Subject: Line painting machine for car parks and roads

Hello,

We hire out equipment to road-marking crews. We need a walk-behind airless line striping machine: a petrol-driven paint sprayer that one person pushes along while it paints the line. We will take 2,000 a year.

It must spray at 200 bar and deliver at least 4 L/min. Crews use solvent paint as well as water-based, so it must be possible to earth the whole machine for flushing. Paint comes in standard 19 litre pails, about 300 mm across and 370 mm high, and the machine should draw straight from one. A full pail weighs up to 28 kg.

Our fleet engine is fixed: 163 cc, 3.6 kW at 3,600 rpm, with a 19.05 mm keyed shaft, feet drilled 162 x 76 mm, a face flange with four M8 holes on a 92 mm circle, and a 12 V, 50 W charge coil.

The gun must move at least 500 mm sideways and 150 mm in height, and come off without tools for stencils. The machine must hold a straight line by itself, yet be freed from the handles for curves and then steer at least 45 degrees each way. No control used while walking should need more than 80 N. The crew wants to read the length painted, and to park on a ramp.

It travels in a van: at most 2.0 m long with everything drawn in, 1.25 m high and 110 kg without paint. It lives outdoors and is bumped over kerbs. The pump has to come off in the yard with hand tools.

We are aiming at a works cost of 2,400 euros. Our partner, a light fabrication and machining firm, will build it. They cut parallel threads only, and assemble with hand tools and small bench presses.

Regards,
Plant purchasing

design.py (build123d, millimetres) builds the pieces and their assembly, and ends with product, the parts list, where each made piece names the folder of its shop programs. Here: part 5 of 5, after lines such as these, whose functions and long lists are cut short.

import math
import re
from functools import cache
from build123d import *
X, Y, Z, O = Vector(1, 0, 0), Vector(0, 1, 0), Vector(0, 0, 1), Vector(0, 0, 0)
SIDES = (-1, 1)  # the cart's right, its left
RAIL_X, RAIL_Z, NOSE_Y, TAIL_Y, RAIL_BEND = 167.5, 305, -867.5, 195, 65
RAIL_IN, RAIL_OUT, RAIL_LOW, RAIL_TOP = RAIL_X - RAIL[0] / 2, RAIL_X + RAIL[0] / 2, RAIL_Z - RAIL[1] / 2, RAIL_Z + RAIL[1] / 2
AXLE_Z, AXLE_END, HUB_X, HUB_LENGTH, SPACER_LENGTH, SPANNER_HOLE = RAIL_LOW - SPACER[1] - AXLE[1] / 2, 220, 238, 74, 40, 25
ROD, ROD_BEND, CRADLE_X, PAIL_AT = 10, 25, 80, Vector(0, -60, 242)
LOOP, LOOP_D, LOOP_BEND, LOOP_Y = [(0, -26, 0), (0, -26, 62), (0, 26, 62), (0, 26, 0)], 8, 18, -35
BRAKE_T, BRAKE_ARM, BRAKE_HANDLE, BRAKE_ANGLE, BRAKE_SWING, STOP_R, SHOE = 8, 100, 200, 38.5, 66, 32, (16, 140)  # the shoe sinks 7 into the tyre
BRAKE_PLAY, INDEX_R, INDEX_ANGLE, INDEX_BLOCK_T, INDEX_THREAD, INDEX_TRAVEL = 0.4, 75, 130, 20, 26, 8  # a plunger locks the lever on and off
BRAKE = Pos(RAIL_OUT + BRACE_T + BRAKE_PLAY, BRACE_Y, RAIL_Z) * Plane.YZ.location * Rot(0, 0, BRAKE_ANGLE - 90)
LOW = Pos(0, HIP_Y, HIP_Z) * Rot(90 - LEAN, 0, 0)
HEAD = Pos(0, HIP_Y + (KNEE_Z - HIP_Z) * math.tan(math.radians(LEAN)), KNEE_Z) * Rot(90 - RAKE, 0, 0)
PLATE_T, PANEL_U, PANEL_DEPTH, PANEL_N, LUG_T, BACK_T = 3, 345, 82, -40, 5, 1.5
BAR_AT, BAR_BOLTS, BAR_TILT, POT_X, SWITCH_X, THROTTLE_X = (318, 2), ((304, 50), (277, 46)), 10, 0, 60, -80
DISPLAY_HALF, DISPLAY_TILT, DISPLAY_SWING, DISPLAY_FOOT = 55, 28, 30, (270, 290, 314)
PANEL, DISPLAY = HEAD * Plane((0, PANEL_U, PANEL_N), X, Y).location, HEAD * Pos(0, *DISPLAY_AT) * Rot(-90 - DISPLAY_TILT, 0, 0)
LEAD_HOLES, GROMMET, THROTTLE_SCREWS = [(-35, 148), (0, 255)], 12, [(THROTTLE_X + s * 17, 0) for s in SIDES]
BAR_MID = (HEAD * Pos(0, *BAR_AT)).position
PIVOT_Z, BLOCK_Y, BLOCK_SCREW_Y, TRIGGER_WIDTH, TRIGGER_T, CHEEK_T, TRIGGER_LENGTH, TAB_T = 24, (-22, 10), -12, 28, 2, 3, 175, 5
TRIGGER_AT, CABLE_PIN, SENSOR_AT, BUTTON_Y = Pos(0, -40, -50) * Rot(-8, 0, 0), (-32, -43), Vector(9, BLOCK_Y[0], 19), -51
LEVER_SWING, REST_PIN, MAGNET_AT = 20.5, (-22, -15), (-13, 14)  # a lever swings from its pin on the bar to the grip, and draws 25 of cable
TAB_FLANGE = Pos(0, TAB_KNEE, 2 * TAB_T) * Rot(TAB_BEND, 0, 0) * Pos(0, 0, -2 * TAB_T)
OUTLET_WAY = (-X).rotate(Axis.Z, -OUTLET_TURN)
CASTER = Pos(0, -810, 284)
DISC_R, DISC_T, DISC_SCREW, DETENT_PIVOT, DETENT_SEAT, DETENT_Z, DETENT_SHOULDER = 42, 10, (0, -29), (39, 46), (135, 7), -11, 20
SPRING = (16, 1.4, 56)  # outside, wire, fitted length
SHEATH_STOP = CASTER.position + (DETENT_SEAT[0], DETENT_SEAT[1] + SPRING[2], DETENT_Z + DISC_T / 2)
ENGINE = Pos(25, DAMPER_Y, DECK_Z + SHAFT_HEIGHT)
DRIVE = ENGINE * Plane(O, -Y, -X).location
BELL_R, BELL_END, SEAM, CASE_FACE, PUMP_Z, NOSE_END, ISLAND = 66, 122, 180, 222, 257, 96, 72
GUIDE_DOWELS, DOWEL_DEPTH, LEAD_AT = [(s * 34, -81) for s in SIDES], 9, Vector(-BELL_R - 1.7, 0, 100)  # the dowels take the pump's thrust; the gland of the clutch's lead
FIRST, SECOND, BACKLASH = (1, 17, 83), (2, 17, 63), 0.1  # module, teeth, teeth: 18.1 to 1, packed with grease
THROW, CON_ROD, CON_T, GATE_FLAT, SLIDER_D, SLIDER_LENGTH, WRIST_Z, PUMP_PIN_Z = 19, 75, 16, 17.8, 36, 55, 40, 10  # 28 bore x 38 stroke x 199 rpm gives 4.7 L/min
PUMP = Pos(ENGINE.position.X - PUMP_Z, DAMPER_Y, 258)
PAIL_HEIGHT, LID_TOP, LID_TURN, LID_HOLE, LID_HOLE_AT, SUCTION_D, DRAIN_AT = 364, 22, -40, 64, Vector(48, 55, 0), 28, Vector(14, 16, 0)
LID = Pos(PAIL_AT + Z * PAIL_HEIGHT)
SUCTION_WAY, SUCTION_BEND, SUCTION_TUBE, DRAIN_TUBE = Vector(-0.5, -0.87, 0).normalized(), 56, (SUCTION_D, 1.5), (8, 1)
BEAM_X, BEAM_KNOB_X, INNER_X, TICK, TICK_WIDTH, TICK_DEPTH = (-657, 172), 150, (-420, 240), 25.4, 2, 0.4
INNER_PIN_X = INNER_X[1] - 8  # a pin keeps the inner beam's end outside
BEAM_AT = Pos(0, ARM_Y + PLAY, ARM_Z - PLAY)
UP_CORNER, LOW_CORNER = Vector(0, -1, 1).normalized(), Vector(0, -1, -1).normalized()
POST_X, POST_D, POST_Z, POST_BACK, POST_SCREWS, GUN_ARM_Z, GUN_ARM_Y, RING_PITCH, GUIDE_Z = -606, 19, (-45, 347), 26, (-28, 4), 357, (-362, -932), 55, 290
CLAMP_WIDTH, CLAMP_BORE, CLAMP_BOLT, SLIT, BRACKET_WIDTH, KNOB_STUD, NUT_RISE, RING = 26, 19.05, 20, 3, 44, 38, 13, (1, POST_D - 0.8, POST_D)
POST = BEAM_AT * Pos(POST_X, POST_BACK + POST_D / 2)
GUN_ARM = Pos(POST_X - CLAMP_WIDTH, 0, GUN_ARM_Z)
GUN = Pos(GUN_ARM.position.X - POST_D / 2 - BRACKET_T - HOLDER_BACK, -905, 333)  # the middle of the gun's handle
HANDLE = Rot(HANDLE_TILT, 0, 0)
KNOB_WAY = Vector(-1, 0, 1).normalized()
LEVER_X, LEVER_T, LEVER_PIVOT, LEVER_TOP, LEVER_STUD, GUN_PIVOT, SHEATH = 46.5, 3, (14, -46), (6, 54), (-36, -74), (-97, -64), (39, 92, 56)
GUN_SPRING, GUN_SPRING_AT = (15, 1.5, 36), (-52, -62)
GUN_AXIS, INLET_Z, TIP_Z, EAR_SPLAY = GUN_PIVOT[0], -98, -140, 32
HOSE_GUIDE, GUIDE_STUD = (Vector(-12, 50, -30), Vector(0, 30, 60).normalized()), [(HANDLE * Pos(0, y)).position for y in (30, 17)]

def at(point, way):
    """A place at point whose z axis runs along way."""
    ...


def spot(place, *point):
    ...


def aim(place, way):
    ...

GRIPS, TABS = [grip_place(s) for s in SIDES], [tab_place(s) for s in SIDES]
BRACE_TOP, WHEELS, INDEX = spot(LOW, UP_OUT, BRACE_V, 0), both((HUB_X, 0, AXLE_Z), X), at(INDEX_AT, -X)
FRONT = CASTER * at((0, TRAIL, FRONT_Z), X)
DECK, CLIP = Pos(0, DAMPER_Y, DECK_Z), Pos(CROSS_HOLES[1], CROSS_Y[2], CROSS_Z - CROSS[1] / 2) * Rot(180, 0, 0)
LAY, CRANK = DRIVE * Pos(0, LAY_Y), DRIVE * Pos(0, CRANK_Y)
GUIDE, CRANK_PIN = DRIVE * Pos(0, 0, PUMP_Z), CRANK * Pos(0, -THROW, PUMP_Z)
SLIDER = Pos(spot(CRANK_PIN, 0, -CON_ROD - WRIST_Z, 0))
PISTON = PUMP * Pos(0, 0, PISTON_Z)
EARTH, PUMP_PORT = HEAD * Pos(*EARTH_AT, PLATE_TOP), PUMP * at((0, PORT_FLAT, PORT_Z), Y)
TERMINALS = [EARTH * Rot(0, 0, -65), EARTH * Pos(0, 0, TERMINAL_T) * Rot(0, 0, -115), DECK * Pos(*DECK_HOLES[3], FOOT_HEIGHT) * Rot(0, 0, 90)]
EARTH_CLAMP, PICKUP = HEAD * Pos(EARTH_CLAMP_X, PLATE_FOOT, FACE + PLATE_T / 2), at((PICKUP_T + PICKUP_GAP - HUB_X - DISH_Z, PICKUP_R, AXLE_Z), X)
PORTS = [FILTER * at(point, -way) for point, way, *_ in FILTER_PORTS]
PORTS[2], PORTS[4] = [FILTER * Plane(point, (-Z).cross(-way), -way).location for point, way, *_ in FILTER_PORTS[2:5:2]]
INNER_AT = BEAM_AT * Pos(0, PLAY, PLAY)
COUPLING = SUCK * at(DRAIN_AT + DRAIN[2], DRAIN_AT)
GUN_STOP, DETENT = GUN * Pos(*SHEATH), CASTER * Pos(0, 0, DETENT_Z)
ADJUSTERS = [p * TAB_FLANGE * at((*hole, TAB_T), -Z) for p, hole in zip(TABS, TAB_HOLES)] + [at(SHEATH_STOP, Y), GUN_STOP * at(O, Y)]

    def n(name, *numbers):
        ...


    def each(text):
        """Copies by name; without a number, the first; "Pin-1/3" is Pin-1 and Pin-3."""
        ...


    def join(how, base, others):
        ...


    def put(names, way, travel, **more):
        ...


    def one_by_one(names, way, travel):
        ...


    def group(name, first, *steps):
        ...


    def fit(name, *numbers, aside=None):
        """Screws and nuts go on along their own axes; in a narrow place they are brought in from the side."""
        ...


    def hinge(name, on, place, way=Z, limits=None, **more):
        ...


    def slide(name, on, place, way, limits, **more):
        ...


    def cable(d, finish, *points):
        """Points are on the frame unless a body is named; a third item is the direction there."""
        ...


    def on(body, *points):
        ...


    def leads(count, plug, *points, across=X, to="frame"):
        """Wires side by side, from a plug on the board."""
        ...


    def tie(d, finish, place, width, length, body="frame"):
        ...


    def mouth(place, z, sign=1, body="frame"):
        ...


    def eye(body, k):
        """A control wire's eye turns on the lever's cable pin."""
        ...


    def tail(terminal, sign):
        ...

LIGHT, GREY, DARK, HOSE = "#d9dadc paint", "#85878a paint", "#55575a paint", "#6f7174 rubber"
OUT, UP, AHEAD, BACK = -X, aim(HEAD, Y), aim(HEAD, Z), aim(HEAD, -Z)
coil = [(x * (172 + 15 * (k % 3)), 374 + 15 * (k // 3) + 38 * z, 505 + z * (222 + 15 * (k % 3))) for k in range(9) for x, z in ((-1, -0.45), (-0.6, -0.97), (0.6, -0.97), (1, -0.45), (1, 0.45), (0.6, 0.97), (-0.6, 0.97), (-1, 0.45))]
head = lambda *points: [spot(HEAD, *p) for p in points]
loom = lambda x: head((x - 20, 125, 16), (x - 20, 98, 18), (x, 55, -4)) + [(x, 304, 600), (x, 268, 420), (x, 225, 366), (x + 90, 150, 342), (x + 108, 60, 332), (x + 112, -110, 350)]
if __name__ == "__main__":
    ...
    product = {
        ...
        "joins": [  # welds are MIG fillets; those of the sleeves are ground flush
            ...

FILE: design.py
            *join("rests", "Cradle rod-1", "Pail"), *join("rests", "Cradle rod-2", "Pail"), *join("rests", "Pail", "Lid"), *join("snap", "Lid", "Lid gasket"), *join("press", "Lid gasket", "Suction tube, Drain tube"), *join("press", "Suction tube", "Strainer"),
            *join("press", "Suction hose", "Swivel, Suction tube"), *join("clamp", "Suction hose", "Hose clip-1, Hose clip-2"), *join("press", "Post", "Cable guide"),
            *join("press", "Stem", "Taper cone-1/2"), *join("press", "Potentiometer shaft", "Pressure knob")],
        "joints": [
            hinge("right wheel", "frame", WHEELS[1] * Pos(0, 0, -2 * HUB_X)), hinge("left wheel", "frame", WHEELS[1]),
            hinge("fork", "frame", CASTER, after={"caster lever": LEVER_SWING}), hinge("front wheel", "fork", FRONT),
            hinge("handlebar", "frame", HEAD * Pos(0, *BAR_BOLTS[0]), X, [-BAR_TILT, BAR_TILT], holds_by=["Bar ear-1", "Bar lug-1"]),
            hinge("display", "frame", DISPLAY, X, [-DISPLAY_SWING, DISPLAY_SWING], holds_by=["Display knob-1", "Display bracket-1"]),
            hinge("caster lever", "handlebar", GRIPS[1] * Pos(0, 0, PIVOT_Z), X, [0, LEVER_SWING]), hinge("detent", "frame", DETENT * Pos(*DETENT_PIVOT), Z, [0, 15.2]),
            slide("plunger", "frame", INDEX, Z, [0, INDEX_TRAVEL], holds_by=["Index pin-1", "Index plunger-1"]),  # its own spring pushes it home; drawn and turned, it rests, which frees the hand for the lever
            hinge("brake", "frame", BRAKE, Z, [-BRAKE_SWING, 0], after={"plunger": INDEX_TRAVEL}, holds_by=["Index pin-1", "Brake lever-1"]),
            hinge("trigger", "handlebar", GRIPS[0] * Pos(0, 0, PIVOT_Z), X, [0, LEVER_SWING]), hinge("gun lever", "arm", GUN * Pos(LEVER_X, *LEVER_PIVOT), -X, [0, 14.4]), hinge("gun", "arm", GUN * Pos(0, *GUN_PIVOT), X, [0, 14]),
            hinge("engine", "frame", DRIVE), hinge("layshaft", "frame", LAY), hinge("crank", "frame", CRANK), hinge("rod", "crank", CRANK_PIN), slide("piston", "frame", SLIDER, Z, [0, 2 * THROW]),
            slide("inlet ball", "frame", PUMP, Z, [0, 5], holds_by="load"), slide("piston ball", "piston", PISTON, Z, [0, 4], holds_by="load"),
            hinge("drain", "frame", PORTS[2], Z, [0, 90], holds_by=["Drain handle-1", "Drain valve-1"]), hinge("pressure", "frame", PANEL * Pos(POT_X), Z, [0, 300], holds_by=["Potentiometer shaft-1", "Potentiometer-1"]),
            hinge("throttle", "frame", PANEL * Pos(THROTTLE_X, 0, -12), X, [-22, 22], holds_by=["Throttle lever-1", "Throttle-1"]),
            slide("reach", "frame", BEAM_AT, X, [-280, 296], holds_by=["Short knob-1", "Beam-1"]),
            slide("inner beam", "reach", INNER_AT, X, [BEAM_X[1] - INNER_PIN_X + 2.5, 450], holds_by=["Short knob-3", "Inner beam-1"], comes_out=True),
            slide("post", "reach", BEAM_AT * Pos(POST_X), X, [BEAM_X[0] - POST_X + BRACKET_WIDTH / 2, 296], holds_by=["Long knob-1", "Beam-1"], comes_out=True),
            # With the wing nut slack, the clamps also swing round the post and the arm rolls in them
            slide("height", "post", POST, Z, [-86.5, 130], holds_by=["Rod clamp-1", "Post-1"]), slide("arm", "height", GUN_ARM * Pos(0, POST.position.Y), Y, [-140, 247], holds_by=["Rod clamp-2", "Gun arm-1"], comes_out=True)],
        "loops": [{"between": ["rod", "piston"], "at": spot(SLIDER, 0, 0, WRIST_Z), "axis": X}],
        "couples": [
            {"follows": "layshaft", "drive": "engine", "ratio": -FIRST[1] / FIRST[2], "between": ["Lay wheel-1", "Pinion-1"]},
            {"follows": "crank", "drive": "layshaft", "ratio": -SECOND[1] / SECOND[2], "between": ["Crank gear-1", "Layshaft-1"]},
            {"follows": "gun lever", "drive": "trigger", "ratio": 0.7, "cable": True},
            {"follows": "detent", "drive": "caster lever", "ratio": 0.74, "cable": True}],
        "stops": [{"joint": joint, "at": end, "between": each(pair)} for joint, end, pair in (
            ("trigger", 0, "Rest pin-1, Handlebar"), ("trigger", LEVER_SWING, "Trigger-1, Grip-1"), ("caster lever", 0, "Rest pin-2, Handlebar"), ("caster lever", LEVER_SWING, "Trigger-2, Grip-2"),
            *[("handlebar", s * BAR_TILT, "Bar ear-1, Bar bolt-3") for s in SIDES], *[("display", s * DISPLAY_SWING, "Display, Stop pin-3") for s in SIDES], ("post", 296, "Post bracket, Socket"),
            ("brake", 0, "Stop pin-1, Brace-2"), ("brake", -BRAKE_SWING, "Stop pin-2, Brace-2"), ("height", -86.5, "Rod clamp-2, Post bracket"), ("arm", 247, "Adjuster-4, Rod clamp-2"))],
        "followers": [{"joint": "gun", "between": ["Gun trigger-1", "Trigger stud-1"], "toward": -1}],
        "springs": [
            {"copy": "Detent spring-1", "from": ["frame", SHEATH_STOP], "to": ["detent", SHEATH_STOP - Y * SPRING[2]]},
            {"copy": "Trigger spring-1", "from": ["gun", spot(GUN, 0, *GUN_SPRING_AT)], "to": ["arm", spot(GUN, 0, *GUN_SPRING_AT) + Z * GUN_SPRING[2]]}],
        "rolls": {"along": -Y, "wheels": [["right wheel", "Rear tyre-1"], ["left wheel", "Rear tyre-2"], ["front wheel", "Front tyre-1"]]},
        "cables": [
            cable(18, HOSE, mouth(PUMP_PORT, 62), (-210, -120, 345), (-208, 30, 365), (-208, 170, 430), (-170, 305, 590), mouth(PORTS[0], 62, -1)),
            cable(11, HOSE, mouth(PORTS[1], 62), (-180, 352, 560), (-150, 330, 370), (-40, 275, 350), (60, 225, 358), (140, 150, 400), (152, 122, 600), mouth(COUPLING, 36, -1)),
            cable(14, HOSE, ("frame", spot(PORTS[4], 0, 70, 26), -Z), (-192, 388, 660), *coil, (-150, 446, 712), (-250, 440, 768), (-450, 345, 720), (-600, 60, 600), (-655, -330, 470), ("post", (-660, -640, 455)), ("arm", (-668, -770, 440)),
                  ("arm", GUN.position + HOSE_GUIDE[0] + HOSE_GUIDE[1] * 70, -HOSE_GUIDE[1]), ("arm", GUN.position + HOSE_GUIDE[0], -HOSE_GUIDE[1]), ("arm", spot(GUN, 0, GUN_AXIS + 72, INLET_Z), -Y)),
            cable(4, "black rubber", eye("trigger", 0), *[mouth(ADJUSTERS[0], z, 1, "handlebar") for z in (-12, 24)], *on("handlebar", (-142, 497, 1064), (-85, 514, 1056)), (-45, 558, 985), (-40, 570, 890), (-70, 400, 745), (-60, 310, 500), (-110, 275, 365), (-190, 215, 345), (-192, 60, 285), (-192, -400, 275),
                  (-215, -600, 300), (-270, -700, 420), (-330, -660, 640), *on("post", (-560, -500, 620), (-680, -492, 535)), ("arm", spot(GUN_STOP, 0, 230, 12), -Y), mouth(ADJUSTERS[3], 24, -1, "arm"), ("gun lever", spot(GUN, SHEATH[0], *LEVER_TOP), -Y)),
            cable(4, "black rubber", eye("caster lever", 1), *[mouth(ADJUSTERS[1], z, 1, "handlebar") for z in (-12, 24)], ("handlebar", (168, 468, 1050)), (188, 400, 960), (168, 335, 730), (150, 300, 420), (146, 272, 260), (147, 215, 232), (147, 60, 262), (147, -200, 275), ("frame", spot(CLIP, 22, 0, 6), -Y),
                  mouth(ADJUSTERS[2], 24, -1), ("detent", SHEATH_STOP - Y * (SPRING[2] - 10), -Y)),
            cable(4, "black rubber", mouth(PANEL * Pos(THROTTLE_X), -28, -1), (60, 380, 720), (70, 310, 500), (80, 275, 350), (120, 240, 235), (135, 60, 262), (134, -200, 275), ("frame", spot(CLIP, 18, 0, 6), -Y), (125, -650, 335), (230, -735, 365), (320, -700, 480), ("frame", spot(ENGINE, 236, -150, 60), -X)),
            # Wiring: the engine's charge coil feeds the board; the board drives the clutch through the switch
            *leads(2, "supply", *loom(35), (150, -200, 440), spot(ENGINE, 138, 120, -6), spot(ENGINE, 138, 98, 0)),
            *leads(2, "clutch", *loom(27), (100, -185, 350), (0, -215, 385), (-60, -222, 440), *[spot(DRIVE, *(LEAD_AT + p)) for p in ((-52, -10, 0), (-34, 0, 0), (-20, 0, 0), (10, 0, 0))], spot(DRIVE, -40, 0, NOSE_END), across=Z),

            *leads(2, "switch", *head((55, 290, -12)), spot(PANEL, SWITCH_X, 0, -32), spot(PANEL, SWITCH_X, 0, -20)),
            *leads(3, "pressure", *head((4, 290, -12)), spot(PANEL, POT_X, 0, -28), spot(PANEL, POT_X, 0, -PLATE_T - 10)),
            *leads(3, "transducer", *head(*[(*LEAD_HOLES[0], z) for z in (10, 21, 32, 42)], (-70, 148, 48)), spot(PORTS[3], 0, 0, 44), spot(PORTS[3], 0, 0, 34), across=Y),
            *leads(3, "display", *head(*[(*LEAD_HOLES[1], z) for z in (10, 21, 32, 42)], (0, 288, 54), (0, 300, 60)), to="display"),
            *[cable(7, "black plastic", *on("handlebar", *[spot(p, *v) for v in start], spot(q, 0, -18, 25), spot(q, 0, -18, -30), (s * 186, BAR_MID.Y + 8, BAR_MID.Z - 18)),
                    *head((s * 158, 336, -12), (s * 146, 352, 10), (s * 100, 365, 34), (s * 30, 362, 62)), ("display", spot(HEAD, s * 20, 341, 74)))
              for s, p, q, start in zip(SIDES, GRIPS, TABS, ((SENSOR_AT - Y * 12, (19, -46, 6), (6, -64, -18)), ((13, BUTTON_Y - 9, -13), (10, -74, -20))))],
            cable(3, "black plastic", mouth(PICKUP, 80), (-165, 75, 222), (-125, 135, 265), (-105, 155, 340), (-45, 225, 366), (-45, 268, 420), (-45, 304, 600),
                  *head((-45, 55, -4), (-45, 98, 18), (-72, 135, 10), (-72, 235, 0), (-30, 262, 2), *[(0, 257.5, z) for z in (14, 26, 40)], (8, 288, 54)), ("display", spot(HEAD, 8, 300, 60))),
            cable(3, "green plastic", tail(TERMINALS[1], 1), *loom(43)[2:], (150, -195, 415), tail(TERMINALS[2], -1)),
            cable(3, "green plastic", tail(TERMINALS[0], 1), *head((54, 80, 36), (42, 60, 30), (50, 50, 19)), ("frame", spot(EARTH_CLAMP, -9, -52, -8), X)),
            # Ties on the handlebar, the suction hose and the hose coil
            *[tie(2.5, "black plastic", q * Pos(0, -4, -42), 29, 39, "handlebar") for q in TABS],
            *[tie(3, "black plastic", at(p, way), 60, 60) for p, way in (((-76, -228, 738), (0.5, 0.85, 0)), ((-208, -424, 385), Z))],
            *[tie(6, HOSE, Pos(s * 193, 389, 500), 64, 56) for s in SIDES],

            *[cable(7, "#b4b6b9 rubber", ("frame", spot(LID * Rot(0, 0, LID_TURN), s * 189, 0, -6), -Z), spot(LID * Rot(0, 0, LID_TURN), s * 189, 0, -50), (s * RAIL_X, LOOP_Y, RAIL_TOP + 62)) for s in SIDES],
            cable(4, "steel", PAIL_AT + (-152, 0, 266), PAIL_AT + (-135, 95, 200), PAIL_AT + (0, 158, 165), PAIL_AT + (135, 95, 200), PAIL_AT + (152, 0, 266))],
        "order": [
            group("frame", "Frame half-1", put("Cross member-1, Cross member-2, Cross member-3", X, 40), put("Frame half-2", X, 60), put("Axle spacer-1, Axle spacer-2", -Z, 30),
                  put("Cradle rod-1, Cradle rod-2", -Z, 120), put("Strap loop-1/2, Index block", Z, 30),
                  put("Sleeve-1/2/3/4/5/6, Small sleeve-1/2/3/4", X, 30), put("Sleeve-7/8/9/10", Y, 30), put("Damper sleeve-1/2/3/4, Small sleeve-9", Z, 60)), {"put": ["@frame"]},
            group("axle", "Axle", put("Axle stub-1", OUT, 40), put("Axle stub-2", X, 40), put("Pickup bracket", Y, 20)), put("@axle", -Z, 40),
            put("Axle nut-1, Axle nut-2", Y, 50), put("Axle bolt-1, Axle bolt-2", -Z, 70),
            group("upright", "Foot plate", put("Foot tube", Y, 20), put("Upright-1", Y, 70), put("Upright tie", X, 30), put("Upright-2", X, 60), put("Hose hook-1/2/3/4", Y, 80), put("Sleeve-11/12, Small sleeve-5/6/7/8", X, 30)),
            put("@upright", Y, 60), *fit("Foot bolt"), *fit("Foot nut"), put("Brace-1", OUT, 30), put("Brace-2", X, 30), *fit("Brace bolt"),
            group("brake", "Brake lever", put("Brake shoe", X, 20), put("Stop pin-1, Stop pin-2", OUT, 20)), *one_by_one("Brake bush, @brake, Brake washer", X, 30), *fit("Brake bolt"), put("Index plunger, Index pin", OUT, 40),
            *fit("Brace nut", 1, 2, aside=Y * 150), *fit("Brace nut", 3, 4, aside=Z * 120),
            put("Pickup nut-1", OUT, 20), put("Wheel pickup", X, 90), put("Pickup nut-2", X, 30), group("right wheel", "Rear tyre-1, Rear rim-1", put("Pickup ring", X, 50)),
            *[step for k, way, wheel in ((1, OUT, "@right wheel"), (2, X, "Rear tyre-2, Rear rim-2")) for step in (put(wheel, way, 130), put(f"Washer-{k}", way, 40), *fit("Wheel nut", k), put(f"Dust cap-{k}", way, 30))],
            group("fork", "Fork", put("Stem, Trim pin", Z, 30), put("Detent disc", Z, 100), *fit("Trim screw"), *fit("Disc bolt")),
            group("caster", "Caster housing", put("Taper cup-1, Taper cone-1", -Z, 30), put("Stem seal", -Z, 20), put("Taper cup-2, Taper cone-2", Z, 50), put("@fork", -Z, 100), put("Stem washer", Z, 40), put("Stem nut", Z, 40), put("Caster cap", Z, 30),
                  put("Detent arm", X, 60), put("Detent screw", Z, 50), put("Front tyre, Front rim", -Z, 200), put("Wheel spacer-1/2", -Z, 200), put("Washer-4", X, 20), *fit("Fork bolt"), put("Washer-3", OUT, 40), *fit("Fork nut")),
            put("@caster", -Z, 150), put("Nose plate", -Y, 30), *fit("Nose bolt"), put("Detent spring", Y, 30),
            group("cable bracket", "Cable bracket", put("Adjuster-3", -Y, 50), *fit("Adjuster nut", 3)), put("@cable bracket", Y, 60), put("Cable clip", -Z, 20), *fit("Bracket bolt"), *fit("Bracket nut"),
            group("pinion", "Pinion", put("Outer ring, Inner ring", X, 60), put("Key-1", -Y, 12)),
            group("layshaft", "Layshaft", put("Key-2", -Y, 20), put("Lay wheel", X, 50), put("Layshaft washer-1", X, 30), put("Layshaft washer-2", OUT, 30)),
            group("crank case", "Drive housing", put("Main bearing", OUT, 30), put("Layshaft bearing-2", X, 50), put("Guide dowel-1/2", OUT, 20), put("Crankshaft", OUT, 120), put("Crank pin", OUT, 40), put("Main washer", X, 80), put("Crank key", -Y, 12), put("Crank gear", X, 80), put("Crank washer", X, 30)),
            group("gearbox", "Pinion housing", put("Layshaft bearing-1, Crank bearing, Dowel-3, Dowel-4", OUT, 70), put("Pinion bearing, Dowel-1, Dowel-2", X, 60), put("@pinion", X, 90), put("Clutch coil", X, 40), *fit("Coil screw"),
                  put("Clutch rotor", X, 50), put("Rotor washer", X, 20), *fit("Rotor screw"), put("@layshaft", OUT, 70), put("@crank case", OUT, 80)),
            group("con rod", "Connecting rod", put("Big end bearing, Small end bush", OUT, 30)),
            group("rod", "Slider", put("@con rod", Z, 40), put("Wrist pin", OUT, 50), *fit("Wrist screw"), put("Pin clip", -Z, 20)),
            group("guide", "Slider guide", put("Grease nipple", Y, 20), put("@rod", Z, 110)),
            group("valve", "Piston valve", put("Piston seat", Z, 20), put("Packing-1", Z, 40)),
            group("piston", "Pump rod", put("Piston ball", -Z, 40), put("@valve", -Z, 30)),
            group("intake", "Intake housing", *one_by_one("Seat washer, Inlet seat, Inlet ball, Ball stop", Z, 80)),
            group("pump", "Cylinder", put("O-ring-2", -Z, 20), put("@piston", -Z, 190), put("Packing-2", Z, 70), put("Packing nut", Z, 70), put("@intake", -Z, 70), put("Star nut", Z, 90)),
            group("power unit", "Engine, Engine tank, Engine muffler, Engine covers, Engine generator, Engine shaft", put("Clutch housing", OUT, 80), *fit("Bell bolt"), put("Lead gland", Y, 20), put("Clutch shim", OUT, 80), put("Clutch armature", OUT, 120), put("Shaft screw", OUT, 90), put("@gearbox", OUT, 80), *fit("Case bolt"),
                  put("@guide", OUT, 60), *fit("Guide screw"), put("@pump", -Z, 90), put("Pump pin", OUT, 60, aside={"Pin clip-1": Z * -11.5}), put("Rod guard", OUT, 40), *fit("Guard bolt"), put("Front cover", OUT, 90), *fit("Cover screw"),
                  *one_by_one("Port seal-2, Hose end-2", Y, 20), put("Swivel", -Z, 30), put("Engine deck", -Z, 60), *fit("Engine bolt"), put("Earth terminal-3", Z, 20), *fit("Engine nut", 1, 3, aside=-Y * 150), *fit("Engine nut", 2, 4, aside=Y * 100)),
            put("Damper-1/2/3/4", Z, 30), put("@power unit", Z, 250), put("Damper-5, Damper-6, Damper-7, Damper-8", Z, 20),
            put("Damper washer-1, Damper washer-2, Damper washer-3, Damper washer-4", Z, 20), *fit("Damper bolt"), *fit("Damper nut", 1, 2, 4), *fit("Damper nut", 3, aside=X * 150),
            group("socket", "Socket", put("Outer arm plate", X, 60), put("Inner arm plate", X, 40), put("Corner nut-1", UP_CORNER, 30)), put("@socket", -Z, 110), *fit("Arm bolt"), *fit("Arm nut"),
            group("filter", "Manifold", put("O-ring-1", Z, 20), put("Screen", Z, 190), put("Filter cap", Z, 60), put("Port seal-1, Small port seal-1", -Z, 20), put("Hose end-1, Drain end", -Z, 20), put("Drain valve, Drain handle", OUT, 40),
                  *one_by_one("Small port seal-3, Port plug", OUT, 20), *one_by_one("Port seal-3, Outlet elbow", OUTLET_WAY, 20), *one_by_one("Small port seal-2, Transducer", X, 20)),
            group("controls", "Control plate", put("Bar lug-1, Filter bracket", OUT, 20), put("Bar lug-2", X, 20), put("Standoff-1, Standoff-2, Standoff-3, Standoff-4", AHEAD, 20), put("Grommet-1/2", AHEAD, 20), put("Board", BACK, 80), *fit("Board screw"),
                  put("Display bracket", AHEAD, 30), put("Stop pin-3", OUT, 20), put("Stop pin-4", X, 20), *fit("Display screw"), *fit("Display nut"), *fit("Earth bolt"), *one_by_one("Earth terminal-1, Earth terminal-2", AHEAD, 30), *fit("Earth nut")),
            put("@controls", AHEAD, 120), *fit("Plate bolt"), *fit("Plate nut"),
            *[group(f"lever {k}", f"Trigger-{k}", put(f"Trigger cheek-{2 * k - 1}", aim(p, -X), 20), put(f"Trigger cheek-{2 * k}", aim(p, X), 20), put(f"Rest pin-{k}, Cable pin-{k}" + ", Lever magnet" * (k == 1), aim(p, X), 40)) for k, p in enumerate(GRIPS, 1)],
            group("handlebar", "Handlebar", put("Bar ear-1, Bar ear-2", AHEAD, 30), put("Push button", aim(GRIPS[1], Y), 260),
                  *[step for k, (p, q) in enumerate(zip(GRIPS, TABS), 1) for step in (put(f"Cable tab-{k}", aim(q, Y), 30), {"put": n("Adjuster", k), "path": [aim(q * TAB_FLANGE, Z * 25), aim(q * TAB_FLANGE, Y * 50)]},
                      put(f"Adjuster nut-{k}", aim(q * TAB_FLANGE, -Z), 26), put(f"Pivot block-{k}", aim(p, Z), 20), *fit("Block screw", k),
                      put(f"@lever {k}", aim(p, -Z), 80), *fit("Pivot screw", k), *fit("Pivot nut", k), put(f"Grip-{k}", aim(p, Y), 170))], put("Lever sensor", aim(GRIPS[0], -Y), 20)),
            put("@handlebar", BACK, 130), put("Bar washer-1/3", OUT, 20), put("Bar washer-2/4", X, 20), *fit("Bar bolt"), *fit("Bar nut", aside=AHEAD * 150), put("@filter", OUT, 60), *fit("Filter bolt"),
            put("Potentiometer, Potentiometer shaft", -UP, 40), put("Panel nut", UP, 40), put("Pressure knob", UP, 30), put("Switch", UP, 30), put("Throttle, Throttle lever", UP, 40), *fit("Throttle screw"), *fit("Throttle nut"),
            put("Shroud", AHEAD, 140), *fit("Shroud screw"), put("Display", aim(DISPLAY, Z), 90), put("Display knob-1", OUT, 50), put("Display knob-2", X, 50), put("Back cover", BACK, 50), *fit("Back screw"),
            put("Earth clamp", -UP, 15), put("Battery cover, Apron", aim(LOW, Z), 50), *fit("Panel screw"),
            group("beam", "Beam", put("Corner nut-2", LOW_CORNER, 30), put("Inner beam", X, 620), put("Rest pin-3", Z, 40), put("Short knob-3", LOW_CORNER, 40)), put("@beam", X, 560), put("Short knob-1", UP_CORNER, 40),
            group("gun", "Gun, Tip guard, Gun trigger", put("Trigger spring", OUT, 30), put("Hose guide", aim(HANDLE, Y), 30)),
            group("gun mount", "Gun holder", put("Sheath bracket", X, 20), put("Gun arm", X, 20), *fit("Holder screw"), put("Adjuster-4", -Y, 40), *fit("Adjuster nut", 4),
                  put("@gun", OUT, 60), put("Short knob-2", aim(HANDLE, KNOB_WAY), 40)),
            group("post", "Post bracket", put("Post", Y, 20), *fit("Post screw")), put("@post", OUT, 90), put("Long knob-1", LOW_CORNER, 50),
            put("Rod clamp-1", Z, 240), put("Clamp dowel-1/2", OUT, 20), put("Rod clamp-2", OUT, 30), put("Wing screw", X, 80), put("Wing nut", OUT, 30), put("Cable guide", Z, 80), put("@gun mount", -Y, 200),
            group("gun lever", "Gun lever", put("Trigger stud, Cable stud", OUT, 20), *fit("Stud nut")), put("Lever spacer", X, 20), put("@gun lever", X, 90), put("Lever screw", X, 60),
            group("tubes", "Suction tube", put("Tube bridge", DRAIN_AT.normalized(), 20), put("Drain tube", DRAIN_AT.normalized(), 20)),
            group("suction set", "Lid", put("Lid gasket", Z, 30), put("@tubes", Z, 400), put("Drain coupling", DRAIN_AT.normalized(), 20), put("Strainer", -Z, 30)),
            put("Pail", Z, 300), put("@suction set", Z, 400), put("Hose clip-1", Z, 30), put("Hose clip-2", SUCTION_WAY, 40), {"put": ["Suction hose-1"], "in_place": "threaded"}],  # the hose is bent by hand and pushed onto both ends, then its clips are tightened
        "show": [
            {"move": {"trigger": LEVER_SWING, "engine": 1500}, "seconds": 1, "steady": True}, {"move": {"roll": 500, "engine": 6500}, "seconds": 2.5, "steady": True},
            {"move": {"trigger": 0, "caster lever": LEVER_SWING}, "seconds": 0.7}, {"move": {"fork": 35}, "seconds": 0.8}, {"move": {"fork": 0, "reach": 120}, "seconds": 1}],
        "spec": {
            "volts": 12, "watts": 30, "grams": 99000,
            "work": [{"drive": "trigger", "by": "hand", "out": "gun", "travel": 11}],
            "flows": [
                {"of": "paint", "bar": 228, "in": spot(PUMP, 0, 0, -45), "out": spot(PUMP_PORT, 0, 0, -3), "open": {"inlet ball": 5, "piston ball": 4}, "shut": {"inlet ball": 0, "piston ball": 0}, "bore": 3},
                {"of": "paint", "bar": 228, "in": spot(PORTS[0], 0, 0, -12), "out": spot(PORTS[4], 0, 0, -14), "bore": 4},
                {"of": "paint", "bar": 228, "in": spot(PORTS[0], 0, 0, -12), "out": spot(PORTS[1], 0, 0, -11), "open": {"drain": 90}, "shut": {"drain": 0}, "bore": 4}],
            "loads": [{"on": "Pail-1", "newtons": 280, "way": -Z}, {"in": "Cylinder-1", "bar": 228}, {"in": "Manifold-1", "bar": 228}]}}
